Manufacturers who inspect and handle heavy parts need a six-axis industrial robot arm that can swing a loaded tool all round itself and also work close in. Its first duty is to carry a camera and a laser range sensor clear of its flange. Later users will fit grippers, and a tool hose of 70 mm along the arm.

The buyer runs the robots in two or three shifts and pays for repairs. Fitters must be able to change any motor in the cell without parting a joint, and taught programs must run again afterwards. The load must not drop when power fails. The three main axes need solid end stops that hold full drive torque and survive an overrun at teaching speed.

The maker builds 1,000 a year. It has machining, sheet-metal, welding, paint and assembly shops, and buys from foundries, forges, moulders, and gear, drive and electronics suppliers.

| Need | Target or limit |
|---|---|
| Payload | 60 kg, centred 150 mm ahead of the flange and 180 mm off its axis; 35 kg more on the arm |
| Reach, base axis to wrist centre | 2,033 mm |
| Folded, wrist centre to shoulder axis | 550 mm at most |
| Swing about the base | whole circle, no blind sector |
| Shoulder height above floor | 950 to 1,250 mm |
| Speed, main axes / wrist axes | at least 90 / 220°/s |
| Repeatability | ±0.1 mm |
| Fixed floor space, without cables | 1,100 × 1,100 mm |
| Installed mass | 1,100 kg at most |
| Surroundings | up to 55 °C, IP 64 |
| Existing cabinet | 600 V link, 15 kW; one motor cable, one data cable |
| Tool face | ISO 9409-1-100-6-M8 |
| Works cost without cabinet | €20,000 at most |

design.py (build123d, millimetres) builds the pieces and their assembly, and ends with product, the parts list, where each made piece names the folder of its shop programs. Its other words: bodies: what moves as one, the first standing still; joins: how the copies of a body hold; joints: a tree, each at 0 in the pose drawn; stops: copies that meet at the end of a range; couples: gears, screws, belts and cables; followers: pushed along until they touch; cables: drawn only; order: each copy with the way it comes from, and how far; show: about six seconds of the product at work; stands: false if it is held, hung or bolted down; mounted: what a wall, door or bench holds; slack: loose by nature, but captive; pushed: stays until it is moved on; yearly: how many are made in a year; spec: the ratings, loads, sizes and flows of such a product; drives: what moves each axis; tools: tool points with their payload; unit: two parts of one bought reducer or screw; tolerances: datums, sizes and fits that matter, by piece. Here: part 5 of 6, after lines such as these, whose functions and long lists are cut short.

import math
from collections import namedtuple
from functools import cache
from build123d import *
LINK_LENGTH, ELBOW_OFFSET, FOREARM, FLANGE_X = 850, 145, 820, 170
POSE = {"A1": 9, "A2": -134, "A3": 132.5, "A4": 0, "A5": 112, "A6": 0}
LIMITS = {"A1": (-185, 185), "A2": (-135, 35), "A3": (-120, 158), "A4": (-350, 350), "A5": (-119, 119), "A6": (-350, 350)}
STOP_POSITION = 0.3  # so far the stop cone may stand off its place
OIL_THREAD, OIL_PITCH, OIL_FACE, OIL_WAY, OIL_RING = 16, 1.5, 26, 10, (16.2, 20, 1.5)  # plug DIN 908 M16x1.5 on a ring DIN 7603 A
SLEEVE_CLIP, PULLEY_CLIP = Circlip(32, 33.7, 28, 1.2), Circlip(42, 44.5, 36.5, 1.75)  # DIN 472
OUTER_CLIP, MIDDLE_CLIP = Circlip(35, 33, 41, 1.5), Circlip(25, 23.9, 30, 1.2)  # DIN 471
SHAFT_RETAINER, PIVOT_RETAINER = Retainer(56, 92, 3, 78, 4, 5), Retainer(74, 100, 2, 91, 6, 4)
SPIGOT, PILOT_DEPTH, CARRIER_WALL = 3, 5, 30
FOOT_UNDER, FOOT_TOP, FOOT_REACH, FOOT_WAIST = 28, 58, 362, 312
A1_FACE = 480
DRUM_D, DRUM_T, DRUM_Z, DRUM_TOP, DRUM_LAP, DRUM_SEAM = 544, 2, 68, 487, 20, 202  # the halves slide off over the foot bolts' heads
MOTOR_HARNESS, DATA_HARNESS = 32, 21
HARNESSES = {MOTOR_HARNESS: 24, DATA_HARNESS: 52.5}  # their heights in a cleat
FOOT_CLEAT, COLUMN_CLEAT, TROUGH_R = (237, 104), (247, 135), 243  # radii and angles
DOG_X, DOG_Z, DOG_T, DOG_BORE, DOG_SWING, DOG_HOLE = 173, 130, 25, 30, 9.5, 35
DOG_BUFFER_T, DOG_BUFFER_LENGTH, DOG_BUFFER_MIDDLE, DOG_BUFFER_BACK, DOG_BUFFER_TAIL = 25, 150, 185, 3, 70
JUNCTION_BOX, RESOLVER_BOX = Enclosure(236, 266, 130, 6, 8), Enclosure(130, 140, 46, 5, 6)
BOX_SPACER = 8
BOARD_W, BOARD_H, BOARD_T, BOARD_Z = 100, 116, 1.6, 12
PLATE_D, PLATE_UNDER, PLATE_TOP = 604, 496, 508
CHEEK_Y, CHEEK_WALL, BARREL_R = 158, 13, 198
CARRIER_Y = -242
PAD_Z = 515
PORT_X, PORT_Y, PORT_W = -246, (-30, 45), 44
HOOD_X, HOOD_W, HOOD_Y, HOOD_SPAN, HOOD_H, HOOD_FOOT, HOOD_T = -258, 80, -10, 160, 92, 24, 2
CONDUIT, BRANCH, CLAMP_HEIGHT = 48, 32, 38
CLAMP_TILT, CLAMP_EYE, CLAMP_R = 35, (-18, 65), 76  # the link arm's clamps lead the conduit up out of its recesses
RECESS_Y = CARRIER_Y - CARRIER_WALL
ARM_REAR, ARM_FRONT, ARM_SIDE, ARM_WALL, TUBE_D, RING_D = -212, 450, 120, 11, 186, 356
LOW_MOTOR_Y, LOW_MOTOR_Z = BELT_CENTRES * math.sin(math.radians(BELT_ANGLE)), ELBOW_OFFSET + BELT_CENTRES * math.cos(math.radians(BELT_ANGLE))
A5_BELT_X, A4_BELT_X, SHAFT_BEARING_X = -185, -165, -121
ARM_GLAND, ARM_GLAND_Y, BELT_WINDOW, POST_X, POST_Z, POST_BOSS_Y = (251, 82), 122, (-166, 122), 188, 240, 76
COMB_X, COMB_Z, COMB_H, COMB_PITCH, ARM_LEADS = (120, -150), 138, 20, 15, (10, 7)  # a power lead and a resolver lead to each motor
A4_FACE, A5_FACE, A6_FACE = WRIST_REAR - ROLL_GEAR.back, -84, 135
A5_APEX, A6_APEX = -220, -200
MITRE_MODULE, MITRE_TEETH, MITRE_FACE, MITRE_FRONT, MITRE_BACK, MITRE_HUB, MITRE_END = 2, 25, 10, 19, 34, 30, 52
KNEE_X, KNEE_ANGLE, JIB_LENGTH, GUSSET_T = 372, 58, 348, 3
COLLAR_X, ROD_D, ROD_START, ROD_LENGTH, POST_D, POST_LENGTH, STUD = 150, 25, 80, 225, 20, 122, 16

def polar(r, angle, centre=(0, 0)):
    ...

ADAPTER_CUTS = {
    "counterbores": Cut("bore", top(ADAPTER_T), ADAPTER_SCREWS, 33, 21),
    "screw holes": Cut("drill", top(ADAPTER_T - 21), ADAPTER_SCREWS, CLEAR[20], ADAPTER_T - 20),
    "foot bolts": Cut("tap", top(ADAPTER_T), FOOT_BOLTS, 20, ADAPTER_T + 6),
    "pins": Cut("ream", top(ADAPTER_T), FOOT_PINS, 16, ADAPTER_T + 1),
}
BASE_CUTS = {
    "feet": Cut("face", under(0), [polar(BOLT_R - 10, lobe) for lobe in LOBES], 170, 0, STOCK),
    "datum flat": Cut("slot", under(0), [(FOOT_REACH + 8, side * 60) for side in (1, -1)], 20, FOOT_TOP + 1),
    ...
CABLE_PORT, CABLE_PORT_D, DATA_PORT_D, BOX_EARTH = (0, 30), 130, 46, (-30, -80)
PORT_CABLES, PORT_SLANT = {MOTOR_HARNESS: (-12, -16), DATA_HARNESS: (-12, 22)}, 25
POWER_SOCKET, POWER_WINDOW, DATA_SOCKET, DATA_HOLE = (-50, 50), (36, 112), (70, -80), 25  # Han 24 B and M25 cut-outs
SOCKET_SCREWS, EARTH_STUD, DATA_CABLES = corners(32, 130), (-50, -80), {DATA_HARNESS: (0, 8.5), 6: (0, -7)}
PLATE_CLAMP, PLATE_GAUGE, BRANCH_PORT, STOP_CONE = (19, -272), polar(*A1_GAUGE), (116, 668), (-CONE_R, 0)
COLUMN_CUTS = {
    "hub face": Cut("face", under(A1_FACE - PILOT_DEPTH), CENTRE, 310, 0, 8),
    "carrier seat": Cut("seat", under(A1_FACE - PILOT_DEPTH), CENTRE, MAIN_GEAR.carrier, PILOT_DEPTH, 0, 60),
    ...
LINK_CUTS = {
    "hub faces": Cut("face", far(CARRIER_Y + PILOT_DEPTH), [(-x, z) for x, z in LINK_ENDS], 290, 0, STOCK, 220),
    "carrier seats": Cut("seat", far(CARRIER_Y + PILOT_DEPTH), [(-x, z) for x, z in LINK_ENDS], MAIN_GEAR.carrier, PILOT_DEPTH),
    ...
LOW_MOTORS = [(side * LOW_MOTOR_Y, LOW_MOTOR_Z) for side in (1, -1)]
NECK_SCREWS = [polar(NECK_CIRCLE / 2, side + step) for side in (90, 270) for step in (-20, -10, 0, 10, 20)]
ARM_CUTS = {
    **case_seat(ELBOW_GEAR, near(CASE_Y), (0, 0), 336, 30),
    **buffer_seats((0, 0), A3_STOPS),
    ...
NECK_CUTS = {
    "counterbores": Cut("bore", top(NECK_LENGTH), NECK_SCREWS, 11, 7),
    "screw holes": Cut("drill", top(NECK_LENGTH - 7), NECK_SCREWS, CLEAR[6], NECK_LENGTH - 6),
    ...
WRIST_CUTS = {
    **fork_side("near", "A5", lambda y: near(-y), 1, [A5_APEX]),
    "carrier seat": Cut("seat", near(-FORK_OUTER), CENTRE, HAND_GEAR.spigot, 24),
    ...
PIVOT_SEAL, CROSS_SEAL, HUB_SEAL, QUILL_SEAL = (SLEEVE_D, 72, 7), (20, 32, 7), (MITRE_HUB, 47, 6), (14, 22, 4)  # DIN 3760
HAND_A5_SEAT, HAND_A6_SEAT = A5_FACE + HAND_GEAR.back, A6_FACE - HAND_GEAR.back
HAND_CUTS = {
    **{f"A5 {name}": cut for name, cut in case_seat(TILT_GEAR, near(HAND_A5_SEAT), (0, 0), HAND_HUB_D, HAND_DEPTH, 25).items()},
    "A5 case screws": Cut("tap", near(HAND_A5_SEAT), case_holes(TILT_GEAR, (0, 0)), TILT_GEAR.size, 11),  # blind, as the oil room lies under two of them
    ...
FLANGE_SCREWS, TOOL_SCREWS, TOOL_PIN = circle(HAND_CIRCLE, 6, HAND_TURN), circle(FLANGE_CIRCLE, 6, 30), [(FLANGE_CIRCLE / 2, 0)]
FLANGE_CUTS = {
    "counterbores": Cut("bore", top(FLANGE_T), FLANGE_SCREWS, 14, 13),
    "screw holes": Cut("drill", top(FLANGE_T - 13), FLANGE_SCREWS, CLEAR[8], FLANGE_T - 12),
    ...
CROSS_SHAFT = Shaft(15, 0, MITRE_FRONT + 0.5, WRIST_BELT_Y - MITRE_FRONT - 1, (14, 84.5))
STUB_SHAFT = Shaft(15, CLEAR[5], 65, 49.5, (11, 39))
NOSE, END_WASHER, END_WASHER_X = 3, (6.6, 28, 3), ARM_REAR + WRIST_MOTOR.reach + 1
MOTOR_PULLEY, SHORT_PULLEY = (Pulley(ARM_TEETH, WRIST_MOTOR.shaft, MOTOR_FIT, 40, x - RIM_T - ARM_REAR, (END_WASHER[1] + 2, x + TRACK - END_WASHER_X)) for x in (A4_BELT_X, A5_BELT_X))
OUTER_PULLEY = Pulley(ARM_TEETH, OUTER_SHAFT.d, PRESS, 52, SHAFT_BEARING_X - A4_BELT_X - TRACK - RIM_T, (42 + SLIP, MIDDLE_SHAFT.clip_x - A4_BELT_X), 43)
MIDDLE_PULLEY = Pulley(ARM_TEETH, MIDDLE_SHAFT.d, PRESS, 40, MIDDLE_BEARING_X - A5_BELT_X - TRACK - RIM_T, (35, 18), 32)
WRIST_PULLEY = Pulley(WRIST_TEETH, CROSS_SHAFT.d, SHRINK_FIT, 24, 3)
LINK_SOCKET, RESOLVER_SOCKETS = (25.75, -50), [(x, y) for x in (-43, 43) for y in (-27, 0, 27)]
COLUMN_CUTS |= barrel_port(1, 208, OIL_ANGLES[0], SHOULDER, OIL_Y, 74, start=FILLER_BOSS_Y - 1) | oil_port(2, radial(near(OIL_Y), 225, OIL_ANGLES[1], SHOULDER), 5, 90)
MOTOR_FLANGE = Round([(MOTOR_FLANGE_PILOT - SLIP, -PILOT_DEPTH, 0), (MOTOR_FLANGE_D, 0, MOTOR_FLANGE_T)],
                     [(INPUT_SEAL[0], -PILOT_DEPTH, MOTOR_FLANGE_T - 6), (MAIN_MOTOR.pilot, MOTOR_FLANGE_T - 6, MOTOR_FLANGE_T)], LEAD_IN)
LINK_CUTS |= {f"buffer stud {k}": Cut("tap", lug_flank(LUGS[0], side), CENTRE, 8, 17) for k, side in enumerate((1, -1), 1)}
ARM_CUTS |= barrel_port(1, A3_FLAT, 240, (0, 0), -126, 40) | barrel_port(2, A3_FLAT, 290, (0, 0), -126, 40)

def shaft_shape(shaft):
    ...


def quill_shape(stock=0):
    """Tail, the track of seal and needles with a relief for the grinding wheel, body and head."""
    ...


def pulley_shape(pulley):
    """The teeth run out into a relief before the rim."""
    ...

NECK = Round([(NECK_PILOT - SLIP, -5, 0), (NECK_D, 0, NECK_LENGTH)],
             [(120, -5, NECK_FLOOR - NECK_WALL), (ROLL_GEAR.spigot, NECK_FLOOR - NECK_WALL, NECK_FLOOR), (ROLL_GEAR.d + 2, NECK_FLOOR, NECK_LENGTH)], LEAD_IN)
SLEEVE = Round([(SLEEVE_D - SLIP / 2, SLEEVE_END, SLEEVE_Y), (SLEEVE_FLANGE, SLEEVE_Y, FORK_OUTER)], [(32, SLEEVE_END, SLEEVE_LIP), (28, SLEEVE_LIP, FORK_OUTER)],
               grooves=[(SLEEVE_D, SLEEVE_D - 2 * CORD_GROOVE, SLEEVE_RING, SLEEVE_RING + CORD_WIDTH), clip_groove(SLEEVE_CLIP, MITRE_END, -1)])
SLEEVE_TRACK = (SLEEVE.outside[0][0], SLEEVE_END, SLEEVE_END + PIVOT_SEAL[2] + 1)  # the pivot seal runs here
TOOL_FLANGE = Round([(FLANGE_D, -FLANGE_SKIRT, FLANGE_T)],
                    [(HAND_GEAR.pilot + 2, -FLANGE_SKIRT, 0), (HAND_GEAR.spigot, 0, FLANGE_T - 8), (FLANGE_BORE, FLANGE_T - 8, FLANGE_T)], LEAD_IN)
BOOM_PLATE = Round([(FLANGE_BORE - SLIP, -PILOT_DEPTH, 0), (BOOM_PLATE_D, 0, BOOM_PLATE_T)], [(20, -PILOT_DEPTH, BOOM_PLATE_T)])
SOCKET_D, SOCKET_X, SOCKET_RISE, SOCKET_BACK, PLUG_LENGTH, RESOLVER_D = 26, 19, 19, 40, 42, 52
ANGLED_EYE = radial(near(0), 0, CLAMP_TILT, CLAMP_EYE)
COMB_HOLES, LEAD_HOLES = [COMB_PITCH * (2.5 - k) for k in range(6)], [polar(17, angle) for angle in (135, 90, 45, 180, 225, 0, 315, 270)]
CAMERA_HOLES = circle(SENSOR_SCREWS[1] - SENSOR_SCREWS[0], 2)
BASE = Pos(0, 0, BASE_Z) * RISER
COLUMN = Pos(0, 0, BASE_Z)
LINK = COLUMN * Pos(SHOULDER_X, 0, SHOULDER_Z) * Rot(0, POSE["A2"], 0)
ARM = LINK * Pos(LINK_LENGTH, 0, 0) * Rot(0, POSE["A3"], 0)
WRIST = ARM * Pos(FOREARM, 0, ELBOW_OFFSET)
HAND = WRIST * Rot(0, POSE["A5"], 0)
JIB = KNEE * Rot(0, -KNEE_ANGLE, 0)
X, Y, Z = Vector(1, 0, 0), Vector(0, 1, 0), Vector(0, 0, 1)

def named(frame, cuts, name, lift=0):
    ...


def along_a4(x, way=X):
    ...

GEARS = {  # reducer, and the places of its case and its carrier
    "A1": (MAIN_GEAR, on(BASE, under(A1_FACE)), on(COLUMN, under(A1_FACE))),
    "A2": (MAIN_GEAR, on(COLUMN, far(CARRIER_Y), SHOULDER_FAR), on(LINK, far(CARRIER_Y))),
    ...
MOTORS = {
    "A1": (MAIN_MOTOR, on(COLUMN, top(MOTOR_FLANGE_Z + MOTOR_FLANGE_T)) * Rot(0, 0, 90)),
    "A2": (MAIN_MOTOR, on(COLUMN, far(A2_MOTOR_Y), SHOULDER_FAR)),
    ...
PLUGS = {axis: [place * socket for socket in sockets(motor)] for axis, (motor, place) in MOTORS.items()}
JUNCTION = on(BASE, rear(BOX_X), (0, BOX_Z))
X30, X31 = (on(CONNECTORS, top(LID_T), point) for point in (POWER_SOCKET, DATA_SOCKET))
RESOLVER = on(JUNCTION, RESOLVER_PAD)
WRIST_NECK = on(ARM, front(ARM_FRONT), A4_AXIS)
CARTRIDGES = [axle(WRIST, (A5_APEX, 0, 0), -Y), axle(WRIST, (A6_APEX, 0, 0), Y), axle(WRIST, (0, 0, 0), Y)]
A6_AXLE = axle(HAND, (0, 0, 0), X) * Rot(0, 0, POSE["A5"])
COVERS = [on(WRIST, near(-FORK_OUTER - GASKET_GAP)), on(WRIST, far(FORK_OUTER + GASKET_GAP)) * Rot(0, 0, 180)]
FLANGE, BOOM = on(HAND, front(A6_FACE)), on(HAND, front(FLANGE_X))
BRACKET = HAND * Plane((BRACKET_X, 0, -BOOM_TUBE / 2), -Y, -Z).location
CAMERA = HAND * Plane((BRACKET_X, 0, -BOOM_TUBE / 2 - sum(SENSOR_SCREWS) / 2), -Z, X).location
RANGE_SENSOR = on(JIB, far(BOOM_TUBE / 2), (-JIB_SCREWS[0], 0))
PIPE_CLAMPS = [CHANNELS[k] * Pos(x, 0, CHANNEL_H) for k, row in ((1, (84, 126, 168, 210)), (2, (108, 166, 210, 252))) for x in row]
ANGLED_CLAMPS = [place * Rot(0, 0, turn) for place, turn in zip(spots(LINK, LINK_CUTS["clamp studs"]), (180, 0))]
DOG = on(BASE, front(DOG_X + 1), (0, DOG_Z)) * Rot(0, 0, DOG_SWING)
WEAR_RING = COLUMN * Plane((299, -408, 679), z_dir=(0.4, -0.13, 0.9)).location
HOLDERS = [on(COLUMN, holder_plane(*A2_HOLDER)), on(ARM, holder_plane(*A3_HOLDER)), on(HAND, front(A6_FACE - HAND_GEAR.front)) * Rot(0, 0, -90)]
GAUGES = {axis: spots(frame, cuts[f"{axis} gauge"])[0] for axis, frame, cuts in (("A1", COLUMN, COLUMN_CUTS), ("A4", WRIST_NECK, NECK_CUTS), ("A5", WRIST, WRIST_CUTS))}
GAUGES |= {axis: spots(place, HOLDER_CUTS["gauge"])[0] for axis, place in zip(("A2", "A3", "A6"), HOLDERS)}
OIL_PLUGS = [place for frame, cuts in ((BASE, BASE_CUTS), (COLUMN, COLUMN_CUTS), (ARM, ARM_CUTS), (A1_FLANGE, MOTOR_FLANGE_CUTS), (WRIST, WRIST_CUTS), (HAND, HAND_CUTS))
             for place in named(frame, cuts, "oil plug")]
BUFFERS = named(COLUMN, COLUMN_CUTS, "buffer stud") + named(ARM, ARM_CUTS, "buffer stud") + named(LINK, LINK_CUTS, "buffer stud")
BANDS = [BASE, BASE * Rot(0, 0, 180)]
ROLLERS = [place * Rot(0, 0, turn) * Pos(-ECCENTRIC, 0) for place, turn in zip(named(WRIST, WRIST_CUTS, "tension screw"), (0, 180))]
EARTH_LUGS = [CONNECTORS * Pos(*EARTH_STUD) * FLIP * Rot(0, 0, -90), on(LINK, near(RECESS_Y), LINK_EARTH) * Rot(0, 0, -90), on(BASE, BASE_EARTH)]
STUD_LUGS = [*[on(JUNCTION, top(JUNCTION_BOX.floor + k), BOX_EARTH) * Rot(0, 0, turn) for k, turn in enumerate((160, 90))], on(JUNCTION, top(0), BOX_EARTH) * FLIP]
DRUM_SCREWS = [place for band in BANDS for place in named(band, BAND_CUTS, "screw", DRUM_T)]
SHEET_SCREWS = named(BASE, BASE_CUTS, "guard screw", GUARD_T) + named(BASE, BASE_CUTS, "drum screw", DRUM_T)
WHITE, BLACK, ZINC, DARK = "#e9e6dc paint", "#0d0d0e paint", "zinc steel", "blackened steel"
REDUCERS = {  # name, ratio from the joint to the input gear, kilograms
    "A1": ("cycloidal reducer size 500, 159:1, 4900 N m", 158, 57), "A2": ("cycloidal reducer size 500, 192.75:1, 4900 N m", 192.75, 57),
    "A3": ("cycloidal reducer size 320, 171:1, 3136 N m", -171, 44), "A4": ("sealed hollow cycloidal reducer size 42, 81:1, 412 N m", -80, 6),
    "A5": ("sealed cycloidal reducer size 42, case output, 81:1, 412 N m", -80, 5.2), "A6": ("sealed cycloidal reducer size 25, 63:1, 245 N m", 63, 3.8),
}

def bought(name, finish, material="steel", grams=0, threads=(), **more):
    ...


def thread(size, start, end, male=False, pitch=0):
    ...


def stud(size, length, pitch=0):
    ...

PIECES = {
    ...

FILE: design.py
    **{f"{name} seal": bought("radial shaft seal {}x{}x{}".format(*size), "black rubber", "rubber FKM") for name, size in (("Pivot", PIVOT_SEAL), ("Cross", CROSS_SEAL), ("Hub", HUB_SEAL))},
    **{name: bought("sealed tension roller 42x18 on an eccentric hub", "steel") for name in ("Roller hub", "Tension roller")},
    # Seal and needles run at up to 6650 rpm (4.9 m/s) on the quill, and the shut bath gains 0.25 bar as it warms
    "Quill seal": bought("radial shaft seal {}x{}x{}, pressure type".format(*QUILL_SEAL), "black rubber", "rubber FKM"),
    "Needle bearing": bought("needle bearing RNA4900, 14x22x13", "steel"),
    "End washer": bought("hardened shaft end washer {}x{}x{}".format(*END_WASHER), DARK),
    "Coupling": bought("rigid keyed clamp coupling 19/14, 50 N m", DARK),
    "Low motor washer": bought("hardened washer 6.4x14x2", ZINC),
    "Stop washer": bought("large washer ISO 7094 17.5x56x5", DARK),
    "Contact washer": bought("serrated contact washer DIN 6798 A 6.4", ZINC),
    "Bonding stud": bought("earthing stud M8 with collar", "copper", "copper", threads=stud(8, 7)),
    "Box spacer": bought("hexagon reducing bush M16 to M8 with thread lock", ZINC, threads=[*stud(16, 14), thread(8, (0, 0, BOX_SPACER), (0, 0, -14))]),
    **{name: bought(f"circlip DIN {471 + (clip.groove > clip.seat)} {clip.seat}x{clip.t}", DARK, "spring steel", flexible=True)
       for name, clip in (("Circlip", SLEEVE_CLIP), ("Pulley circlip", PULLEY_CLIP), ("Outer circlip", OUTER_CLIP), ("Middle circlip", MIDDLE_CLIP))},
    "Gear washer": bought("large washer 5.3x20x1.5", ZINC),
    "Input seal": bought("radial shaft seal 50x72x8", "black rubber", "rubber FKM"),
    "Anchor": bought("resin anchor M20 with nut and washer", DARK),
    **{f"{name} pin": bought(f"flat-sided locating pin {size}", "steel") for name, size in (("Diamond", "16x80"), ("Neck", "6x20, shank 12"), ("Flange", "6x20, shank 9"))},
    "Dog pivot": bought("hardened and ground headed pin 30x61", "steel"),
    **{name: bought(f"polyurethane buffer bar {DOG_BUFFER_LENGTH}x{DOG_T}x{DOG_BUFFER_T} on a steel back", *look) for name, look in (("Dog buffer", ("black rubber", "TPU")), ("Dog buffer back", (ZINC,)))},
    # At full speed, load and reach, with rotor and weight, A2 brings 1780 J to two buffers (160 kN at 37 of travel), and A3 590 J to one (120 kN); they are then replaced.
    # Lugs and stop blocks bear that with under 130 MPa over their sections, and yield only in the skin of their roots
    "Buffer": bought("polyurethane stop buffer 50x32, M8", "black rubber", "TPU", 110, stud(8, 14)),
    "Wrist buffer": bought("polyurethane stop buffer 40x20, M8", "black rubber", "TPU", 50, stud(8, 14)),
    "Earth lug": bought("ring terminal DIN 46234 8-10", ZINC, "copper"),
    "Port grommet": bought("split sealing grommet 130 for cables of 32 and 21", "black rubber", "rubber EPDM"),
    "Data grommet": bought("split sealing grommet 46 for cables of 21 and 6", "black rubber", "rubber EPDM"),
    "Port trim": bought("edge trim, cut to length", "black rubber", "rubber EPDM"),
    **{f"{name} gauge cartridge": bought(f"mastering gauge cartridge with cap and sprung pin, reach {reach}", ZINC, threads=stud(10, 10))
       for name, reach in (("A1", 104), ("Lug", 54), ("A4", 27), ("A5", 31), ("A6", 32.5))},
    "Oil plug": bought("magnetic screw plug DIN 908 M16x1.5", ZINC, threads=stud(OIL_THREAD, 12, OIL_PITCH)),
    "Oil plug ring": bought("copper washer DIN 7603 A 16x20x1.5", "copper", "copper"),
    "Belt window cap": bought("push-in sealing cap for a hole of 48", "#2a2a2a plastic", "rubber NBR"),
    "Cover cap": bought("push-in sealing cap for a hole of 38", "#dedbd0 plastic", "rubber NBR"),
    **{name: bought("connector set Han 24 B with locking levers, 690 V 40 A", "#a9a9a2 paint", "aluminium", grams) for name, grams in (("Motor socket X30", 350), ("Motor cable plug", 480))},
    "Data socket X31": bought("panel socket M23, 17 poles", ZINC, "brass", 70, [*stud(DATA_HOLE, 18, 1.5), thread(23, (0, 0, 8), (0, 0, 20), True, 1)]),
    "Data cable plug": bought("cable plug M23, 17 poles, with cord grip", ZINC, "brass", 110, [thread(23, (0, 0, 0), (0, 0, 12), pitch=1)]),
    "Socket nut": bought("ring nut M25x1.5", ZINC, "brass", threads=[thread(DATA_HOLE, (0, 0, 0), (0, 0, 5), pitch=1.5)]),
    "Power plug": bought("keyed motor power plug, 6 poles, 630 V 30 A", "black plastic", "zinc", 90, stud(20, 7, 1)),
    "Resolver plug": bought("keyed signal plug, 12 poles", "black plastic", "zinc", 80, stud(20, 7, 1)),
    "Conduit fitting": bought("clip-in conduit fitting NW 48", "black plastic", "PA6"),
    "Flanged fitting": bought("conduit fitting NW 48 with sealing flange", "black plastic", "PA6"),
    "Lead comb": bought("six-way cable clamp 10/7 on an M8 stud with sealing thread lock", "black plastic", "PA6", threads=stud(8, 10)),
    "Branch grommet": bought("grommet 36/32", "black rubber", "rubber EPDM"),
    "Lead grommet": bought("split sealing grommet 56 for four cables of 10 and four of 7", "black rubber", "rubber EPDM"),
    "Conduit clamp": bought("conduit clamp NW 48 on an M8 stud", "black plastic", "PA6", threads=stud(8, 14)),

    "Angled conduit clamp": bought(f"conduit clamp NW 48 on a foot of {CLAMP_TILT} degrees with an M8 stud", "black plastic", "PA6", threads=stud(8, 14)),
    "Harness cleat": bought("twin cable clamp 32/21 on an M8 stud", "black plastic", "PA6", threads=stud(8, 14)),
    "Wear ring": bought("rotating conduit protector NW 48", "black plastic", "PA6"),
    "Link channel": bought("slotted strut channel 38x22, 256 long", ZINC),
    "Column channel": bought("slotted strut channel 38x22, 320 long", ZINC),
    "Pipe clamp": bought("cushioned strut clip for a pipe of 22", ZINC),
    "Clamp cushion": bought("cushioned strut clip for a pipe of 22", "black rubber", "TPE"),
    "Hose clamp": bought("gripping clamp NW 70 with toggle latch, M12", "black plastic", "PA6", threads=stud(12, STUD)),
    "Hose clamp latch": bought("gripping clamp NW 70 with toggle latch, M12", ZINC),
    "Rod clamp": bought("gripping clamp NW 70 with a clip for a rod of 25", "aluminium", "aluminium"),
    "Flange collar": bought("dress-pack collar, clip for a flange of 125", BLACK, "aluminium", threads=[thread(12, (0, ROD_START, 0), (0, ROD_START + STUD, 0), True)]),
    "Camera": bought("inspection camera 24 V 4 W", "#202022 paint", "aluminium", 260, [thread(5, (*hole, 0), (*hole, 11)) for hole in CAMERA_HOLES]),
    "Range sensor": bought("laser range sensor 24 V 1 W, on its lug", "#55585a paint", "aluminium", 140),
}


# Bodies, joins and order

def some(name, *numbers):
    return [f"{name}-{k}" for k in numbers]


def batch(name, count, number=1):
    """The first, second or a later lot of so many copies."""
    return some(name, *range((number - 1) * count + 1, number * count + 1))


def one(*names):
    return [f"{name}-1" for name in names]


O_RINGS = dict(zip(GEARS, batch("Main O-ring", 3) + one("Roll O-ring", "Tilt O-ring", "Hand O-ring")))
CASE_SCREWS = dict(zip(GEARS, (batch("Main case screw", 24), batch("Main case screw", 24, 2), batch("Main case screw", 16, 4),
                               batch("Roll case screw", 12), batch("Hand case screw", 16), some("Hand case screw", *range(17, 27)))))
SERVO_OF = dict(zip(MOTORS, (("Main", 1), ("Main", 2), ("Elbow", 1), ("Wrist", 1), ("Wrist", 2), ("Wrist", 3))))


def servo(axis, *parts):
    return ["{} motor {part}-{}".format(*SERVO_OF[axis], part=part) for part in parts]


def servo_screws(axis):
    kind, number = {"A4": ("Low", 1), "A5": ("Low", 2), "A6": ("Top", 1)}.get(axis, SERVO_OF[axis])
    return batch(f"{kind} motor screw", 4, number)


def servo_plugs(axis):
    return [f"Power plug-{axis[1]}", f"Resolver plug-{axis[1]}"]


def stators(*axes):
    return [copy for axis in axes for copy in servo(axis, "case", "stator", "brake", "resolver") + servo_screws(axis) + servo_plugs(axis)]


def case_parts(axis):
    return one(f"{axis} reducer case", f"{axis} lip seal") + batch(f"{axis} output bearing", 2)


def cases(*axes):
    return [copy for axis in axes for copy in (*case_parts(axis), O_RINGS[axis], *CASE_SCREWS[axis])]


def hub_screws(number):
    return batch("Outer carrier screw", 18, number) + batch("Inner carrier screw", 6, number)


def bearing(size, number=1):
    return [f"Bearing {size} inner-{number}", f"Bearing {size} outer-{number}"]


def gear_end(k):
    return [f"Cross shim-{k}", f"Mitre gear-{k}", f"Gear washer-{k}", f"Gear screw-{k}"]


def pulley_end(k):
    return [f"Wrist pulley-{k}", f"Pulley rim-{k}", f"Pulley screw-{k}" if k < 4 else "Stub screw-1"]


def oil_plugs(*numbers):
    return some("Oil plug ring", *numbers) + some("Oil plug", *numbers)


def lug_gauge_parts(k):
    return [f"Gauge holder-{k}", *batch("Holder screw", 2, k), f"Lug gauge cartridge-{k}"]


def cross_drive(k):
    return [f"Cross shaft-{k}", *batch("Cross key", 2, k), *batch("Bearing 6002 inner", 2, k), *gear_end(k), *pulley_end(k)]


BODIES = {
    "base": one("Base frame"),
    "stop dog": ["Stop dog-1", *batch("Dog buffer back", 2), *batch("Dog buffer", 2), *batch("Dog buffer screw", 4)],
    "column": [*one("Rotating column", "A1 reducer carrier", "Stop cone", "Stop screw", "Motor flange", "Input seal", "Conduit hood", "Conduit fitting", "Branch grommet", "Conduit clamp", "Column channel"),
               *one("Hub O-ring", "Flange O-ring", "A2 O-ring", "Stop washer", "Port trim", "A1 gauge cartridge", "A1 input bearing"), *oil_plugs(3, 4, 7), "Harness cleat-2",
               *hub_screws(1), *stators("A1", "A2"), *cases("A2"), *batch("Motor flange screw", 8), *batch("Hood screw", 8), *batch("Hood nut", 4), *batch("Buffer", 2), *lug_gauge_parts(1),
               *batch("Channel screw", 2, 3), *batch("Pipe clamp", 4, 2), *batch("Clamp cushion", 4, 2), *batch("Blanking screw", 3)],
    "link arm": [*one("Link arm", "A2 reducer carrier", "A3 reducer carrier", "A2 input bearing", "A3 input bearing"), *hub_screws(2), *hub_screws(3), *batch("Angled conduit clamp", 2),
                 *batch("Link O-ring", 2), *batch("Buffer", 2, 3), "Earth lug-2", "Earth screw-2",
                 *batch("Link channel", 2), *batch("Channel screw", 4), *batch("Pipe clamp", 4), *batch("Clamp cushion", 4)],
    "arm": [*one("Arm housing", "Belt window cap", "Wrist neck", "A4 reducer carrier", "Bearing 6007 outer", "Lead grommet", "Post foot", "Post stud", "Hose post", "Hose clamp", "Hose clamp latch"),
            *stators("A3", "A4", "A5", "A6"), *cases("A3"), *batch("Neck screw", 10), *batch("Roll carrier screw", 8), *batch("Buffer", 2, 2), *lug_gauge_parts(2),
            *oil_plugs(5, 6), *batch("Post screw", 2), *batch("Arm belt", 2), *batch("Low motor washer", 8), *batch("Fitting screw", 4), *batch("Lead comb", 2),
            "Lead grommet-2", *one("Flanged fitting", "A3 O-ring", "A6 O-ring", "Neck O-ring", "Neck pin", "A4 gauge cartridge", "Shaft retainer"), *batch("Shaft retainer screw", SHAFT_RETAINER.screws)],
    "wrist": [*one("Wrist body", "A5 reducer carrier", "Bearing 6206 outer", "Bearing 6906 outer", "Bearing 6911 inner"), *cases("A4"), *batch("Wrist cover", 2), *batch("Cover cap", 2),
              *batch("Cover screw", 26), *batch("Fork screw", 10), *batch("Bearing sleeve", 3), *batch("Sleeve screw", 12), *batch("Bearing 6002 outer", 6), *batch("Circlip", 3),
              *batch("Wrist buffer", 2), *one("A5 gauge cartridge", "A5 wrist belt", "A6 wrist belt", "Hub seal", "Inner shim"), *oil_plugs(8, 9), *batch("A5 input bearing", 2),
              *batch("Cover gasket", 2), *batch("Roller hub", 2), *batch("Tension screw", 2), *batch("Sleeve O-ring", 3), *batch("Cross seal", 3)],
    "hand": [*one("Tilting housing", "Bearing 6911 outer", "Pivot seal", "A6 gauge cartridge"), *cases("A5", "A6"), "Gauge holder-3", *batch("Long holder screw", 2), *oil_plugs(10, 11),
             "Pivot retainer-1", *batch("Pivot retainer screw", PIVOT_RETAINER.screws)],
    "flange": [*one("Tool flange", "A6 reducer carrier", "Flange collar", "Hose rod", "Rod clamp", "Boom plate", "Tool pin", "Boom stem", "Boom jib", "Boom tip", "Sensor bracket", "Camera", "Range sensor"),
               *batch("Flange screw", 6), *batch("Tool screw", 6), *batch("Boom gusset", 2), *batch("Sensor screw", 6), *batch("A6 input bearing", 2), "Flange pin-1"],
    **{f"{axis} rotor": [*servo(axis, "rotor"), f"{axis} input gear-1"] for axis in ("A1", "A2", "A3")},
    "A4 rotor": [*servo("A4", "rotor"), *one("Motor pulley", "End washer", "End screw")],
    "A4 shaft": one("Outer shaft", "Outer pulley", "Outer key", "Outer circlip", "Pulley circlip", "Bearing 6007 inner", "Bearing 6905 outer", "A4 input gear"),
    "A5 rotor": [*servo("A5", "rotor"), "Short motor pulley-1", "End washer-2", "End screw-2"],
    "A5 shaft": one("Middle shaft", "Middle pulley", "Middle key", "Middle circlip", "Bearing 6905 inner", "Middle mitre gear", "Middle shim", "Bearing 6206 inner", "Needle bearing", "Quill seal"),
    "A5 cross shaft": cross_drive(1),
    "A5 input": [*one("A5 input gear", "Stub shaft"), *batch("Cross key", 2, 4), *pulley_end(4)],
    "A6 shaft": [*servo("A6", "rotor"), *one("Coupling", "Inner shaft", "Quill", "Inner mitre gear", "Bearing 6906 inner", "Inner key"), "Gear washer-5", "Gear screw-5"],
    "A6 cross shaft": cross_drive(2),
    "A6 pivot shaft": cross_drive(3),
    "A6 input": ["A6 input gear-1", "Cross key-9", *gear_end(4)],
    "A5 idler": ["Tension roller-1"],
    "A6 idler": ["Tension roller-2"],
    "protector": one("Wear ring"),
}
JOINS = [
    # MAG fillet welds
    *[[*one(a, b), "weld"] for a, b in (("Floor plate", "Riser shell"), ("Riser shell", "Riser top"), ("Boom plate", "Boom stem"), ("Boom stem", "Boom jib"), ("Boom jib", "Boom tip"))],
    *[[gusset, tube, "weld"] for gusset in batch("Boom gusset", 2) for tube in one("Boom stem", "Boom jib")], ["Harness ledge-1", "Guide band-2", "weld"],
    *[[*one(a, b), "press"] for a, b in (("Dog pivot", "Base frame"), ("Port grommet", "Junction box"), ("Data grommet", "Resolver box"), ("Bearing 6007 outer", "Arm housing"), ("Needle bearing", "Middle mitre gear"),
                                         ("Bearing 6206 inner", "Middle mitre gear"), ("Bearing 6206 outer", "Wrist body"), ("Bearing 6906 inner", "Inner mitre gear"),
                                         ("Bearing 6906 outer", "Wrist body"), ("Bearing 6911 outer", "Tilting housing"), ("Input seal", "Motor flange"),
                                         ("Belt window cap", "Arm housing"), ("Lead grommet", "Arm housing"), ("Branch grommet", "Rotating column"), ("Port trim", "Rotating column"),
                                         ("Outer pulley", "Outer shaft"), ("Middle pulley", "Middle shaft"), ("Motor pulley", "Wrist motor rotor"),
                                         ("Hub seal", "A4 reducer case"), ("Pivot seal", "Tilting housing"), ("Quill seal", "Middle mitre gear"))],
    ["Short motor pulley-1", "Wrist motor rotor-2", "press"], ["Wrist pulley-4", "Stub shaft-1", "press"], ["Lead grommet-2", "Arm housing-1", "press"],
    *[[f"{a}-{k}", f"{b}-{k}", "press"] for k in (1, 2, 3) for a, b in (("Wrist pulley", "Cross shaft"), ("Cross seal", "Bearing sleeve"))],
    # Light k5 fits, drawn at the nominal size
    ["Bearing 6007 inner-1", "Outer shaft-1", "press"], ["Bearing 6905 inner-1", "Middle shaft-1", "press"],
    *[[ring, f"Cross shaft-{k}", "press"] for k in (1, 2, 3) for ring in batch("Bearing 6002 inner", 2, k)],
    # Retaining compound; the pressed outer ring of the 6906, which its gear thrusts on its shim, gets it too
    ["Bearing 6905 outer-1", "Outer pulley-1", "glue"],
    # The buffers come bonded to their backs
    *[[f"Dog buffer-{k}", f"Dog buffer back-{k}", "glue"] for k in (1, 2)],
    # The round pins are m6 in H7 holes, and drawn at the nominal size
    *[[pin, "Adapter plate-1", "press"] for pin in one("Locating pin", "Diamond pin")], ["Tool pin-1", "Tool flange-1", "press"],
    ["Neck pin-1", "Arm housing-1", "press"], ["Flange pin-1", "A6 reducer carrier-1", "press"],
    *[[f"Cover cap-{k}", f"Wrist cover-{k}", "press"] for k in (1, 2)],
    # Bought clamps and clips, drawn closed and without their slits, screws and barbs
    *[[*one(a, b), "clamp"] for a, b in (("Coupling", "Inner shaft"), ("Flange collar", "Tool flange"), ("Rod clamp", "Hose rod"),
                                         ("Conduit fitting", "Conduit hood"))],
    ["Coupling-1", "Wrist motor rotor-3", "clamp"],
    *[[clip, channel, "clamp"] for k, channel in ((1, "Link channel-2"), (2, "Column channel-1")) for clip in batch("Pipe clamp", 4, k)],
]


def where(frame, point=(0, 0, 0)):
    return [round(v, 4) for v in (frame * Pos(*point)).position]


def way(frame, direction=Z):
    return [round(v, 7) for v in (frame * Pos(*Vector(direction).normalized())).position - frame.position]


def put(copies, frame=COLUMN, direction=Z, travel=80):
    return {"put": [copies] if isinstance(copies, str) else copies, "from": way(frame, direction), "travel": travel}


def each(copies, places, travel=30):
    return [put(copy, place, Z, travel) for copy, place in zip(copies, places)]


def from_the_side(name, frame, holes, length):
    """Screws that are brought in radially, and then go down their holes."""
    return [{"put": some(name, k), "path": [[length * v for v in way(frame)], [200 * v for v in way(frame, (*hole, 0))]]} for k, hole in enumerate(holes, 1)]


def group(name, first, steps, frame, direction=Z, travel=150):
    """Built aside, then put in as one."""
    return [{"group": name, "steps": [{"put": first}, *steps]}, put(f"@{name}", frame, direction, travel)]


def fit_reducer(axis, bearings=1, steps=()):
    """Each comes with its input gear."""
    case = GEARS[axis][1]
    unit = [*case_parts(axis), *one(f"{axis} reducer carrier", f"{axis} input gear"), *batch(f"{axis} input bearing", bearings)]
    return [*group(f"{axis} reducer", unit, [put(O_RINGS[axis], case), *steps], case, -Z, 260), put(CASE_SCREWS[axis], case, -Z, 60)]


def fit_plugs(*numbers):
    return [put(copy, OIL_PLUGS[k - 1], Z, 16) for k in numbers for copy in oil_plugs(k)]


def fit_motor(axis, *steps, travel=480):
    place = MOTORS[axis][1]
    return [*group(f"{axis} motor", servo(axis, "case", "stator", "rotor", "brake", "resolver"), steps, place, Z, travel), put(servo_screws(axis), place, Z, 40), put(servo_plugs(axis), place, -Z, 12)]


def fit_low_motor(k, axis, pulley):
    """The belt is hung on its shaft's pulley through the upper hole; the motor goes into its loop close to that shaft, and is then drawn out along its slot. Sealing compound closes its face."""
    built, _, *fastening = fit_motor(axis, *[put(copy, ARM, X) for copy in (pulley, f"End washer-{k}", f"End screw-{k}")])
    slack = (0, LOW_MOTORS[k - 1][0], ELBOW_OFFSET - LOW_MOTOR_Z)
    path = [[run * v for v in way(ARM, direction)] for run, direction in ((4, -X), (6, slack), (120, -X))]
    return [{"put": [f"Arm belt-{k}"], "in_place": "wound"}, built, {"put": [f"@{axis} motor"], "path": path}, put(batch("Low motor washer", 4, k), ARM, -X, 40), *fastening]


def fit_cartridge(k):
    place = CARTRIDGES[k - 1]
    steps = [put(f"Cross seal-{k}", place, -Z), put(bearing("6002", 2 * k - 1), place, -Z), put(bearing("6002", 2 * k), place), put(gear_end(k)[0], place, -Z),
             put(batch("Cross key", 2, k), place, X, 10), put(f"Bearing sleeve-{k}", place), put([f"Circlip-{k}", f"Sleeve O-ring-{k}"], place, -Z),
             *[put(copy, place, -Z) for copy in gear_end(k)[1:]], put(pulley_end(k)[0], place)]
    return [*group(f"cartridge {k}", [f"Cross shaft-{k}"], steps, place), put(batch("Sleeve screw", 4, k), place)]


def fit_drum(k, half):
    screws, places = batch("Drum screw", 6, k), DRUM_SCREWS[6 * k - 6:]
    out = Vector(*polar(1, DRUM_SEAM + 90))
    band = group("band with ledge", ["Guide band-2"], [put("Harness ledge-1", BASE, (1, -1, 0))], BASE, Z, 120) if k == 2 else [put("Guide band-1", BASE, Z, 120)]
    return group(half, one(half), [*band, *each(screws[:4], places)], BANDS[k - 1], out, 400)


def fit_wrist_belt(k, axis, pulleys):
    """The belt goes on before the rims."""
    rims, screws = ([pulley_end(number)[part] for number in pulleys] for part in (1, 2))
    return [put(copies, ROLLERS[k - 1]) for copies in (f"{axis} wrist belt-1", rims, screws, [f"Roller hub-{k}", f"Tension roller-{k}"], f"Tension screw-{k}")]


def fit_gauge(k, axis, screws, cartridge):
    return [put(f"Gauge holder-{k}", HOLDERS[k - 1], Z, 30), put(screws, HOLDERS[k - 1], Z, 40), put(cartridge, GAUGES[axis], Z, 60)]


def fit_clips(numbers):
    return [put([f"Pipe clamp-{k}", f"Clamp cushion-{k}"], PIPE_CLAMPS[k - 1], Z, 20) for k in numbers]


HAND_STEPS = [
    {"put": one("Tilting housing")}, put("Pivot seal-1", HAND, Y), put(bearing("6911"), HAND, Y), put("Pivot retainer-1", HAND, Y), put(batch("Pivot retainer screw", PIVOT_RETAINER.screws), HAND, Y),
    *fit_reducer("A6", 2, steps=[put("Cross shim-4", HAND, -X), put("Cross key-9", A6_AXLE, X, 10), *[put(copy, HAND, -X) for copy in gear_end(4)[1:]]]),
    *fit_gauge(3, "A6", batch("Long holder screw", 2), "A6 gauge cartridge-1"), *fit_reducer("A5", 2),
]
WRIST_STEPS = [
    put("Inner shim-1", WRIST, -X, 200),
    *group("inner gear", one("Inner mitre gear"), [put(bearing("6906"), WRIST, X), put("Quill-1", WRIST, -X), put("Gear washer-5", WRIST, X), put("Gear screw-5", WRIST, X)], WRIST, -X, 200),
    *group("middle gear", one("Middle mitre gear"), [put("Quill seal-1", WRIST, X), put("Needle bearing-1", WRIST, X), put("Middle shim-1", WRIST, -X), put(bearing("6206"), WRIST, -X)], WRIST, -X),
    *fit_reducer("A4", 0, steps=[put("Hub seal-1", WRIST, X)]), put("Wrist neck-1", WRIST, -X), put(batch("Roll carrier screw", 8), WRIST, -X),
    *each(batch("Wrist buffer", 2), named(WRIST, WRIST_CUTS, "buffer stud")), put("A4 gauge cartridge-1", GAUGES["A4"]),
    {"group": "hand", "steps": HAND_STEPS}, {"put": ["@hand"], "path": [[0, SPIGOT + 0.9, 0], [250 * v for v in way(WRIST, X)]]},
    put(batch("Fork screw", 10), WRIST, -Y), put("A5 gauge cartridge-1", GAUGES["A5"]), *[step for k in (1, 2, 3) for step in fit_cartridge(k)],
    *group("stub", one("Stub shaft"), [put(batch("Cross key", 2, 4), WRIST, Z, 10), put("Wrist pulley-4", WRIST, -Y)], WRIST, -Y),
    *fit_wrist_belt(1, "A5", (1, 4)), *fit_wrist_belt(2, "A6", (2, 3)), *fit_plugs(8, 9, 10, 11),
    *[put(copies, COVERS[k - 1]) for k in (1, 2) for copies in (f"Cover gasket-{k}", f"Wrist cover-{k}", batch("Cover screw", 13, k), f"Cover cap-{k}")],
]
SHAFT_STEPS = [
    put("Outer circlip-1", ARM, -X), put(bearing("6007"), ARM, -X), put("Outer key-1", ARM, Z, 30), put("Shaft retainer-1", ARM, -X), put("Outer pulley-1", ARM, -X),
    *group("middle shaft", one("Middle shaft"), [put("Middle circlip-1", ARM, -X), put(bearing("6905"), ARM, -X), put("Middle key-1", ARM, Z, 30)], ARM, -X, 800),
    put("Pulley circlip-1", ARM, -X), put("Middle pulley-1", ARM, -X),
]
ORDER = [
    {"put": one("Floor plate")}, put("Riser shell-1"), put("Riser top-1"), put(batch("Anchor", 12)), put("Adapter plate-1"), put(batch("Adapter screw", 6)), put(one("Locating pin", "Diamond pin")),
    put("Base frame-1"), put(batch("Foot washer", 6)), put(batch("Foot bolt", 6), travel=100), put("Harness cleat-1"),
    *group("stop dog", one("Stop dog"), [put(copies, DOG, side * X) for k, side in ((1, 1), (2, -1)) for copies in ([f"Dog buffer back-{k}", f"Dog buffer-{k}"], batch("Dog buffer screw", 2, k))], BASE, X),
    put("Dog pivot-1", BASE, X), *fit_plugs(1, 2), *fit_reducer("A1"), put("Earth lug-3", BASE, -X), put("Earth screw-3", BASE, -X),
    put("Harness guard-1", BASE, Z, 420), *each(batch("Contact washer", 5), SHEET_SCREWS), *each(batch("Sheet screw", 5), SHEET_SCREWS), put(batch("Box spacer", 4), BASE, -X),
    *group("junction box", one("Junction box"), [*[put(copy, JUNCTION, Z, 160) for copy in (*some("Earth lug", 4, 5), "Earth stud-1", "Port grommet-1")],
                                                 put("Earth lug-6", JUNCTION, -Z), put("Earth nut-2", JUNCTION, -Z), put([*batch("Box side screw", 3), "Bonding stud-1"], RESOLVER)], JUNCTION),
    put(batch("Junction box screw", 4), JUNCTION, Z, 160), put("Plate gasket-1", JUNCTION),
    *[put(copies, RESOLVER) for copies in ("Resolver box-1", batch("Resolver box screw", 4), "Data grommet-1", "Resolver board-1", batch("Board screw", 4),
                                          "Lid gasket-1", "Resolver lid-1", batch("Lid screw", 4))],
    *group("connector plate", one("Connector plate"), [put("Motor socket X30-1", X30), put(batch("Socket screw", 4), X30), put(batch("Socket screw nut", 4), X30, -Z),
                                                       put("Data socket X31-1", X31), *[put(copy, X31, -Z) for copy in one("Socket nut", "Earth lug", "Earth screw")], put("Earth nut-1", X31)], JUNCTION),
    put(some("Lid screw", *range(5, 13)), JUNCTION),
    *group("column", one("Rotating column"), [put(["Stop cone-1", "Harness cleat-2", "Hub O-ring-1"], COLUMN, -Z), put(one("Stop washer", "Port trim")), put("Stop screw-1")], COLUMN),
    put(hub_screws(1)), put("A1 gauge cartridge-1", travel=120),
    *fit_drum(1, "Near drum"), *fit_drum(2, "Far drum"), *[put(f"Drum screw-{k}", DRUM_SCREWS[k - 1], Z, 30) for k in (5, 6, 11, 12)],
    *[step for name in ("Contact washer", "Sheet screw") for step in each(some(name, *range(6, 12)), SHEET_SCREWS[5:])], put("Flange O-ring-1"),
    *group("motor flange", one("Motor flange"), [put("Input seal-1")], COLUMN, Z, 500), put(batch("Motor flange screw", 8)), *fit_motor("A1"), *fit_plugs(7),
    *fit_reducer("A2"), put("A2 O-ring-1", COLUMN, Y), *fit_motor("A2"), *each(batch("Buffer", 2), BUFFERS, 16), *fit_plugs(3, 4),
    *fit_gauge(1, "A2", batch("Holder screw", 2), "Lug gauge cartridge-1"),
    *group("hood", one("Conduit hood"), [put(batch("Hood screw", 4, 2)), put(batch("Hood nut", 4), COLUMN, -Z)], COLUMN), put(batch("Hood screw", 4)), put("Conduit fitting-1", COLUMN, -Y, 20), put("Conduit clamp-1"),
    *[put(copies, COLUMN, -Y, 40) for copies in ("Branch grommet-1", batch("Blanking screw", 3), "Column channel-1", batch("Channel screw", 2, 3))], *fit_clips((5, 6, 7, 8)),
    *group("link arm", one("Link arm"), [put(batch("Link O-ring", 2), LINK, Y), *each(batch("Buffer", 2, 3), BUFFERS[4:], 16)], LINK, -Y),
    *[put(copies, LINK, -Y, 170) for copies in (hub_screws(2), "Earth lug-2", "Earth screw-2")],
    *group("arm", one("Arm housing"), [*fit_reducer("A3"), put("A3 O-ring-1", ARM, Y), *fit_motor("A3"), *each(batch("Buffer", 2, 2), BUFFERS[2:], 16),
                                       *fit_gauge(2, "A3", batch("Holder screw", 2, 2), "Lug gauge cartridge-2"), *fit_plugs(5, 6)], ARM, Y),
    put(hub_screws(3), LINK, -Y, 170),
    *group("drive shafts", one("Outer shaft"), SHAFT_STEPS, ARM, -X, 950), put(batch("Shaft retainer screw", SHAFT_RETAINER.screws), ARM, -X, 150),
    # The wrist goes on before its motors, so that each hollow shaft can be turned by hand until its spline enters: the outer one first, the middle one 5 later
    put("Neck O-ring-1", ARM, X), put("Neck pin-1", ARM, X), *group("wrist", one("Wrist body"), WRIST_STEPS, ARM, X, 260), *from_the_side("Neck screw", WRIST_NECK, NECK_SCREWS, 68),
    *fit_low_motor(1, "A4", "Motor pulley-1"), *fit_low_motor(2, "A5", "Short motor pulley-1"),
    put("A6 O-ring-1", ARM, -X), *fit_motor("A6", put("Coupling-1", ARM, X), *group("inner shaft", one("Inner shaft"), [put("Inner key-1", ARM, Z, 30)], ARM, X), travel=950),
    put("Flange pin-1", FLANGE), put("Tool flange-1", FLANGE), put(batch("Flange screw", 6), FLANGE), put("Tool pin-1", FLANGE),
    put("Belt window cap-1", ARM, -Y, 10), put("Lead grommet-2", ARM, -Y, 20), put("Flanged fitting-1", ARM, -Y, 20), put(batch("Fitting screw", 4), ARM, -Y, 30),
    put(["Lead grommet-1", *batch("Lead comb", 2)], ARM, Y), put(batch("Angled conduit clamp", 2), LINK, -Y, 130),
    put("Wear ring-1", COLUMN, -Y), put(batch("Link channel", 2), LINK, -Y), put(batch("Channel screw", 4), LINK, -Y), *fit_clips((1, 2, 3, 4)),
    *[put(copies, ARM) for copies in ("Post foot-1", batch("Post screw", 2), "Post stud-1", "Hose post-1", one("Hose clamp", "Hose clamp latch"))],
    put("Flange collar-1", FLANGE), put("Hose rod-1", HAND), put("Rod clamp-1", HAND, Z, 160),
    *group("boom", one("Boom plate"), [put("Boom stem-1", HAND, X), put("Boom jib-1", JIB, X), put("Boom tip-1", JIB, X), put("Boom gusset-1", HAND, -Y), put("Boom gusset-2", HAND, Y)], FLANGE, Z, 30),
    *from_the_side("Tool screw", FLANGE, TOOL_SCREWS, 30),
    *group("camera", one("Sensor bracket"), [put("Camera-1", HAND, X), put(batch("Sensor screw", 2), HAND, -X)], BRACKET, Z, 30), put(batch("Sensor screw", 2, 2), BRACKET, Z, 20),
    put("Range sensor-1", HAND, Y), put(batch("Sensor screw", 2, 3), HAND, Y), put("Motor cable plug-1", X30), put("Data cable plug-1", X31),
]


def hinge(name, parent, body, frame, direction, point=(0, 0, 0)):
    limits = {"range": [end - POSE[name] for end in LIMITS[name]]} if name in LIMITS else {}
    return {"name": name, "type": "hinge", "on": parent, "moves": body, "at": where(frame, point), "axis": way(frame, direction), **limits}


def spindle(name, parent, frame, direction=Z, point=(0, 0, 0)):
    return hinge(name, parent, name, frame, direction, point)


# Cables

def via(body, frame, *points):
    """Points of a cable on one body; six numbers give a point and the cable's direction there."""
    return [[body, where(frame, p[:3]), *([way(frame, p[3:])] if p[3:] else [])] for p in points]


def cable(d, *runs, finish="black rubber"):
    return {"d": d, "finish": finish, "through": [point for run in runs for point in run]}


def into_plug(body, axis, k):
    return via(body, PLUGS[axis][k], (0, 0, PLUG_LENGTH, 0, 0, -1))


def arm_lead(number, axis, *points):
    """From the conduit's end across the arm, out through the grommet, and through the combs on the far side to a plug."""
    x, z = ARM_GLAND[0] - LEAD_HOLES[number][0], ARM_GLAND[1] + LEAD_HOLES[number][1]
    run = [(x, -ARM_GLAND_Y, z, 0, 1, 0), (x, ARM_GLAND_Y + 5, z, 0, 1, 0)]
    for hole in COMB_HOLES[number:number + 1]:
        run += [(x - 50, x - 70, (z + COMB_Z + hole) / 2), *[(comb, ARM_SIDE + COMB_H, COMB_Z + hole, -1, 0, 0) for comb in COMB_X]]
    return cable(ARM_LEADS[number % 2], via("arm", ARM, *run, *points), into_plug("arm", axis, number % 2))


def harness_loop(d):
    """Out of the junction box, along the trough on the foot, up in a rolling bend, and back under the column's plate."""
    low, high, (x, y) = FOOT_TOP + HARNESSES[d], PLATE_UNDER - HARNESSES[d], PORT_CABLES[d]
    port = via("base", JUNCTION, (x + CABLE_PORT[0], y + CABLE_PORT[1], JUNCTION_BOX.floor, -math.tan(math.radians(PORT_SLANT)), 0, -1))
    bend = [(TROUGH_R + 2, math.degrees(run / TROUGH_R) - 5, z) for run, z in (polar((high - low) / 2, angle, (0, (high + low) / 2)) for angle in range(270, 89, -30))]
    fixed = [(211, 166, 220 + y), (209, 146, 176 + y), (228, 125, low + 20), (*FOOT_CLEAT, low), *[(TROUGH_R, angle, low) for angle in range(85, 0, -22)], *bend[:4]]
    turning = [*bend[4:], *[(COLUMN_CLEAT[0], COLUMN_CLEAT[1] - POSE["A1"] + step, high) for step in range(-110, 23, 22)]]
    return port + [point for body, run in (("base", fixed), ("column", turning)) for point in via(body, BASE, *[(*polar(r, angle), z) for r, angle, z in run])]


def lug_end(place, way=1):
    return via("base", place, (21, 0, 3.5, way, 0, 0))


def to_socket(start, socket):
    """Through the port in the board's middle, and over its parts down into a socket."""
    middle = [(a + b) / 2 for a, b in zip(start, socket)]
    return via("base", RESOLVER, (*start, RESOLVER_BOX.floor + 3, 0, 0, 1), (*middle, RESOLVER_BOX.depth - 8), (*socket, BOARD_Z + BOARD_T + 5, 0, 0, -1))


HOOD_MOUTH = (HOOD_X, HOOD_Y - HOOD_SPAN / 2, PAD_Z + HOOD_H / 2)
LINK_RUN = RECESS_Y - CLAMP_HEIGHT
CABLES = [
    # The two cables to the cabinet are drawn as far as the floor
    cable(24, via("base", X30, (0, -81, 46, 0, -1, 0), (0, -200, 52), (20, -350, 110), (60, -465, 230), (120, -528, 420))),
    cable(9, via("base", X31, (0, 0, 60, 0, 0, 1), (-12, -45, 112), (-55, -205, 135), (-34, -340, 238), (22, -405, 420))),
    # Each harness is a bundle of six leads in a braided sleeve, which ends at the conduit; butyl mastic fills it in the port grommet
    cable(MOTOR_HARNESS, via("base", X30, (0, 0, -20, 0, 0, -1)), via("base", JUNCTION, (-22, 30, 62)), harness_loop(MOTOR_HARNESS),
          via("column", COLUMN, (PORT_X + 2, 44, 486), (PORT_X, -2, 521), (PORT_X - 3, -40, 556), (*HOOD_MOUTH[:2], HOOD_MOUTH[2] + 8, 0, -1, 0))),
    cable(DATA_HARNESS, via("base", RESOLVER, *[(*DATA_CABLES[DATA_HARNESS], z, 0, 0, -1) for z in (RESOLVER_BOX.floor + 3, -20)]), via("base", JUNCTION, (34, 42, 66)), harness_loop(DATA_HARNESS),
          via("column", COLUMN, (PORT_X + 2, 34, 460), (PORT_X, -20, 501), (PORT_X - 4, -52, 535), (*HOOD_MOUTH[:2], HOOD_MOUTH[2] - 13, 0, -1, 0))),
    cable(6, via("base", X31, (0, 0, -18, 0, 0, -1)), via("base", JUNCTION, (58, -45, 86)), via("base", RESOLVER, (*DATA_CABLES[6], -25, 0, 0, 1)), to_socket(DATA_CABLES[6], LINK_SOCKET)),
    *[cable(4, to_socket((x / 11, 3 + y / 9), (x, y))) for x, y in RESOLVER_SOCKETS],
    # One conduit from the hood to the arm, drawn in two lengths that meet at the protector, which floats with it
    cable(CONDUIT, via("column", COLUMN, (*HOOD_MOUTH, 0, -1, 0), (HOOD_X, -118, HOOD_MOUTH[2], 0, -1, 0), (-211, -226, 556), (-100, -272, 553, 1, 0, 0), (*PLATE_CLAMP, PAD_Z + CLAMP_HEIGHT, 1, 0, 0), (143, -302, 556), (228, -360, 584)),
          via("protector", WEAR_RING, (0, 0, 0, 0, 0, 1)), via("column", WEAR_RING, (0, 0, 30, 0, 0, 1)), finish="black plastic"),
    cable(CONDUIT, via("column", WEAR_RING, (0, 0, 30, 0, 0, 1)), via("link arm", LINK, (-7, -401, 42)),
          via("link arm", ANGLED_CLAMPS[0] * ANGLED_EYE.location, (0, 0, 0, 0, 0, -1)), via("link arm", LINK, *[(x, LINK_RUN, 0, 1, 0, 0) for x in (180, 300, LINK_LENGTH - 300, LINK_LENGTH - 180)]),
          via("link arm", ANGLED_CLAMPS[1] * ANGLED_EYE.location, (0, 0, 0, 0, 0, 1)), via("link arm", LINK, (819, -422, 3), (834, -515, -42)),
          via("arm", ARM, (127, -565, 54), (228, -544, 73), (293, -461, 69), (287, -357, 58), (259, -254, 69), *[(ARM_GLAND[0], -ARM_GLAND_Y - y, ARM_GLAND[1], 0, 1, 0) for y in (26, 0)]), finish="black plastic"),
    # The branch leaves the conduit by a Y piece, which is left off
    cable(BRANCH, via("column", COLUMN, (-70, -236, 540, 1, 0.1, 0), (40, -222, 540), (105, -232, 580), (118, -226, 645), (BRANCH_PORT[0], -CHEEK_Y - 10, BRANCH_PORT[1], 0, 1, 0), (BRANCH_PORT[0], -CHEEK_Y + CHEEK_WALL, BRANCH_PORT[1], 0, 1, 0)), finish="black plastic"),
    *[cable(d, via("column", COLUMN, (BRANCH_PORT[0] - 7, -145, BRANCH_PORT[1] + dz, 0, 1, 0), (112, 60, 650 + dz), (50, 116, 630 + dz), (-70, 116, 620 + dz), (-120 + dz, 60, 640 + dz)), into_plug("column", "A1", k))
      for k, (d, dz) in enumerate(((12, 7), (7, -7)))],
    *[cable(d, via("column", COLUMN, (BRANCH_PORT[0] + 7, -145, BRANCH_PORT[1] + dz, 0, 1, 0), (125, -40, 700 + dz), (122, 60, 850 + dz), (135, 140, 935 + dz), (230, 200, 950 + dz), (305 - 2 * dz, 205, 940 + dz)), into_plug("column", "A2", k))
      for k, (d, dz) in enumerate(((12, -7), (7, 7)))],
    arm_lead(0, "A6"), arm_lead(1, "A6"),
    arm_lead(2, "A4", (-235, 135, 110), (-268, 80, 66), (-258, -20, 63)), arm_lead(3, "A4", (-240, 146, 98), (-282, 80, 64), (-274, 0, 63)),
    arm_lead(4, "A5", (-225, 150, 65)), arm_lead(5, "A5", (-215, 140, 35)),
    arm_lead(6, "A3", (195, 168, 46), (140, 152, 26)), arm_lead(7, "A3", (215, 165, 20), (140, 152, -14)),
    # Earth leads: from the junction box's stud to X30, to the connector plate and to the base frame, and from the conduit to the link arm
    cable(6, lug_end(STUD_LUGS[0]), via("base", JUNCTION, (-84, -42, 52)), via("base", X30, (0, -46, -20, 0, 0, 1))),
    cable(6, lug_end(STUD_LUGS[1]), via("base", JUNCTION, (-40, -18, 70)), lug_end(EARTH_LUGS[0], -1)),
    cable(6, lug_end(STUD_LUGS[2]), via("base", BASE, (-234, -34, 120), (-208, -54, 127)), lug_end(EARTH_LUGS[2], -1)),
    cable(6, via("link arm", EARTH_LUGS[1], (21, 0, 3.5, 1, 0, 0)),
          via("link arm", LINK, *[(LINK_LENGTH - x, RECESS_Y - y, z) for x, y, z in ((16, 16, 38), (70, 26, 38), (150, 28, 42), (230, CLAMP_HEIGHT, CONDUIT / 2))])),
    cable(6, via("flange", CAMERA, (-36, 0, 62, -1, 0, 0), (-58, 0, 86), (-82, 0, 145), (-118, 0, 245))),
    cable(4, via("flange", RANGE_SENSOR, (33, 37, 16, *polar(-1, KNEE_ANGLE), 0), (32, 10, 12), (70, 0, 7), (130, -4, 7)),
          via("flange", CAMERA, (-70, 28, -2), (-32, 28, -1), (-10, 36, 12), (-6, 23.5, 22, 0, -1, 0))),
]


def seat_tolerances(cuts):
    """Every pilot, bearing seat and pin hole is H7; the stop cone's hole lines nothing up, and may stray further."""
    closer = {"seat": {"ra": 1.6}, "ream": {}}
    return [{"at": where(cut.plane.location, (*point, -cut.depth / 2)), "d": cut.d, "size": "H7", "position": STOP_POSITION if point is STOP_CONE else 0.06 if cut.d <= 80 else 0.12, **closer[cut.kind]}
            for cut in cuts.values() if cut.kind in closer for point in cut.at]


def fits(steps, *sizes):
    """The fits of a turned piece's steps, in their order."""
    return [{"at": [0, 0, (start + end) / 2], "d": d, "size": size} for (d, start, end), size in zip(steps, sizes) if size]


def seal_track(step, size):
    """Hardened, and plunge ground without lead."""
    return [fits([step], size)[0] | {"ra": 0.4}]

FEATURES = {
    **{name: seat_tolerances(cuts) for name, cuts in (("Base frame", BASE_CUTS), ("Rotating column", COLUMN_CUTS), ("Link arm", LINK_CUTS), ("Arm housing", ARM_CUTS),
                                                      ("Wrist body", WRIST_CUTS), ("Tilting housing", HAND_CUTS), ("Adapter plate", ADAPTER_CUTS))},
    "Motor flange": fits(MOTOR_FLANGE.outside, "h7") + fits(MOTOR_FLANGE.inside, "H8", "H7"),
    "Wrist neck": fits(NECK.outside, "h8") + fits(NECK.inside, None, "H7") + seat_tolerances(NECK_CUTS),
    "Tool flange": fits(TOOL_FLANGE.outside, "h8") + fits(TOOL_FLANGE.inside, None, "H7", "H7") + seat_tolerances(FLANGE_CUTS),
    "Boom plate": fits(BOOM_PLATE.outside, "h8"),
    "Bearing sleeve": seal_track(SLEEVE_TRACK, "h7") + fits(SLEEVE.inside, "H7"),
    "Cross shaft": fits(shaft_shape(CROSS_SHAFT).outside, "js7", None, "js7") + seal_track(shaft_shape(CROSS_SHAFT).outside[1], "h8"),
    "Stub shaft": fits(shaft_shape(STUB_SHAFT).outside, "js7", "h9", "js7"),
    "Quill": seal_track(quill_shape().outside[1], "h5"),
    **{f"{name} pulley": fits(pulley_shape(pulley).inside, "H7", "H7")
       for name, pulley in (("Outer", OUTER_PULLEY), ("Middle", MIDDLE_PULLEY), ("Motor", MOTOR_PULLEY), ("Short motor", SHORT_PULLEY), ("Wrist", WRIST_PULLEY))},
}

product = {
    "name": "Six-axis industrial robot arm, 60 kg",
    "yearly": 1000,
    "pieces": PIECES,
    "bodies": BODIES,
    "joins": JOINS,
    "joints": [
        hinge("A1", "base", "column", COLUMN, -Z, (0, 0, A1_FACE)),
        hinge("A2", "column", "link arm", LINK, Y, (0, CARRIER_Y, 0)),
        hinge("A3", "link arm", "arm", ARM, Y, (0, CARRIER_Y, 0)),
        hinge("A4", "arm", "wrist", WRIST, X, (A4_FACE, 0, 0)),
        hinge("A5", "wrist", "hand", HAND, Y),
        hinge("A6", "hand", "flange", HAND, X, (A6_FACE, 0, 0)),
        spindle("stop dog", "base", BASE, X, (DOG_X, 0, DOG_Z)) | {"range": [-2 * DOG_SWING, 0]},
        spindle("A1 rotor", "column", MOTORS["A1"][1], -Z), spindle("A2 rotor", "column", MOTORS["A2"][1]), spindle("A3 rotor", "arm", MOTORS["A3"][1]),
        spindle("A4 shaft", "arm", along_a4(SHAFT_BEARING_X)), spindle("A4 rotor", "arm", MOTORS["A4"][1], -Z),
        spindle("A5 input", "wrist", WRIST, Y, (0, A5_FACE, 0)), spindle("A5 cross shaft", "wrist", CARTRIDGES[0], -Z, (0, 0, MITRE_END)),
        spindle("A5 shaft", "wrist", WRIST, X, (A5_APEX - MITRE_BACK, 0, 0)), spindle("A5 rotor", "arm", MOTORS["A5"][1], -Z),
        # The pivot shaft lies on A5 and runs in the wrist's sleeve; its turns are counted from the hand
        spindle("A6 input", "hand", HAND, X, (HAND_A6_SEAT, 0, 0)), spindle("A6 pivot shaft", "hand", CARTRIDGES[2], Z, (0, 0, MITRE_END)),
        spindle("A6 cross shaft", "wrist", CARTRIDGES[1], Z, (0, 0, MITRE_END)), spindle("A6 shaft", "wrist", WRIST, X, (A6_APEX + MITRE_BACK, 0, 0)),
        spindle("A5 idler", "wrist", ROLLERS[0], Z, (0, 0, 9)), spindle("A6 idler", "wrist", ROLLERS[1], Z, (0, 0, 9)),
        spindle("protector", "column", WEAR_RING) | {"slack": True, "range": [-180, 180]},
    ],
    "stops": [{"joint": "stop dog", "at": angle, "between": [f"Dog buffer-{k}", "Base frame-1"]} for k, angle in ((1, -2 * DOG_SWING), (2, 0))],
    "followers": [{"joint": "stop dog", "between": one("Stop dog", "Stop cone"), "pushed": True}],
    "couples": [
        *[{"follows": f"{axis} {part}", "drive": axis, "ratio": REDUCERS[axis][1], "between": one(f"{axis} input gear", f"{axis} reducer {output}"), "unit": True}
          for axis, part, output in (("A1", "rotor", "carrier"), ("A2", "rotor", "carrier"), ("A3", "rotor", "carrier"), ("A4", "shaft", "case"), ("A5", "input", "case"), ("A6", "input", "carrier"))],
        {"follows": "A4 rotor", "drive": "A4 shaft", "between": ["Motor pulley-1", "Outer pulley-1"], "belt": "Arm belt-1"},
        {"follows": "A5 cross shaft", "drive": "A5 input", "between": some("Wrist pulley", 1, 4), "belt": "A5 wrist belt-1"},
        {"follows": "A5 shaft", "drive": "A5 cross shaft", "ratio": -1, "between": one("Middle mitre gear", "Mitre gear")},
        {"follows": "A5 rotor", "drive": "A5 shaft", "between": ["Short motor pulley-1", "Middle pulley-1"], "belt": "Arm belt-2"},
        {"follows": "A6 pivot shaft", "drive": "A6 input", "ratio": -1, "between": some("Mitre gear", 3, 4)},
        {"follows": "A6 cross shaft", "drive": "A6 pivot shaft", "between": some("Wrist pulley", 2, 3), "belt": "A6 wrist belt-1"},
        {"follows": "A6 shaft", "drive": "A6 cross shaft", "ratio": -1, "between": ["Inner mitre gear-1", "Mitre gear-2"]},
        # The idlers run on their belts' backs, which turns them as a crossed belt would
        *[{"follows": f"{axis} idler", "drive": f"{axis} cross shaft", "between": [f"Tension roller-{k}", f"Wrist pulley-{k}"], "belt": f"{axis} wrist belt-1", "crossed": True}
          for k, axis in ((1, "A5"), (2, "A6"))],
    ],
    # Rated: the motor's torque through its gearing at 80 %, or the reducer's rating where that is less
    # A4 turns the inputs of A5 and A6, and A5 that of A6, one to one; the controller makes up for it, and the couples leave it out
    "drives": [{"joint": axis, "by": servo(axis, "stator", "rotor"), "rated": rated, "peak": peak, "speed": speed, "brake": True, **coupled}
               for axis, rated, peak, speed, coupled in (("A1", 3400, 8500, 128, {}), ("A2", 4150, 10400, 102, {}), ("A3", 2180, 5400, 128, {}),
                                                         ("A4", 380, 950, 260, {}), ("A5", 380, 830, 245, {"with": "A4"}), ("A6", 245, 612, 322, {"with": "A4"}))],
    # The rated load's centre lies 150 out from this point and 180 off the axis, with 35 kg more on the arm:
    # A2 then holds 3450 N m, A3 1130, A4 and A5 226 and A6 106
    "tools": [{"on": "Tool flange-1", "at": where(BOOM), "payload_kg": 60}],
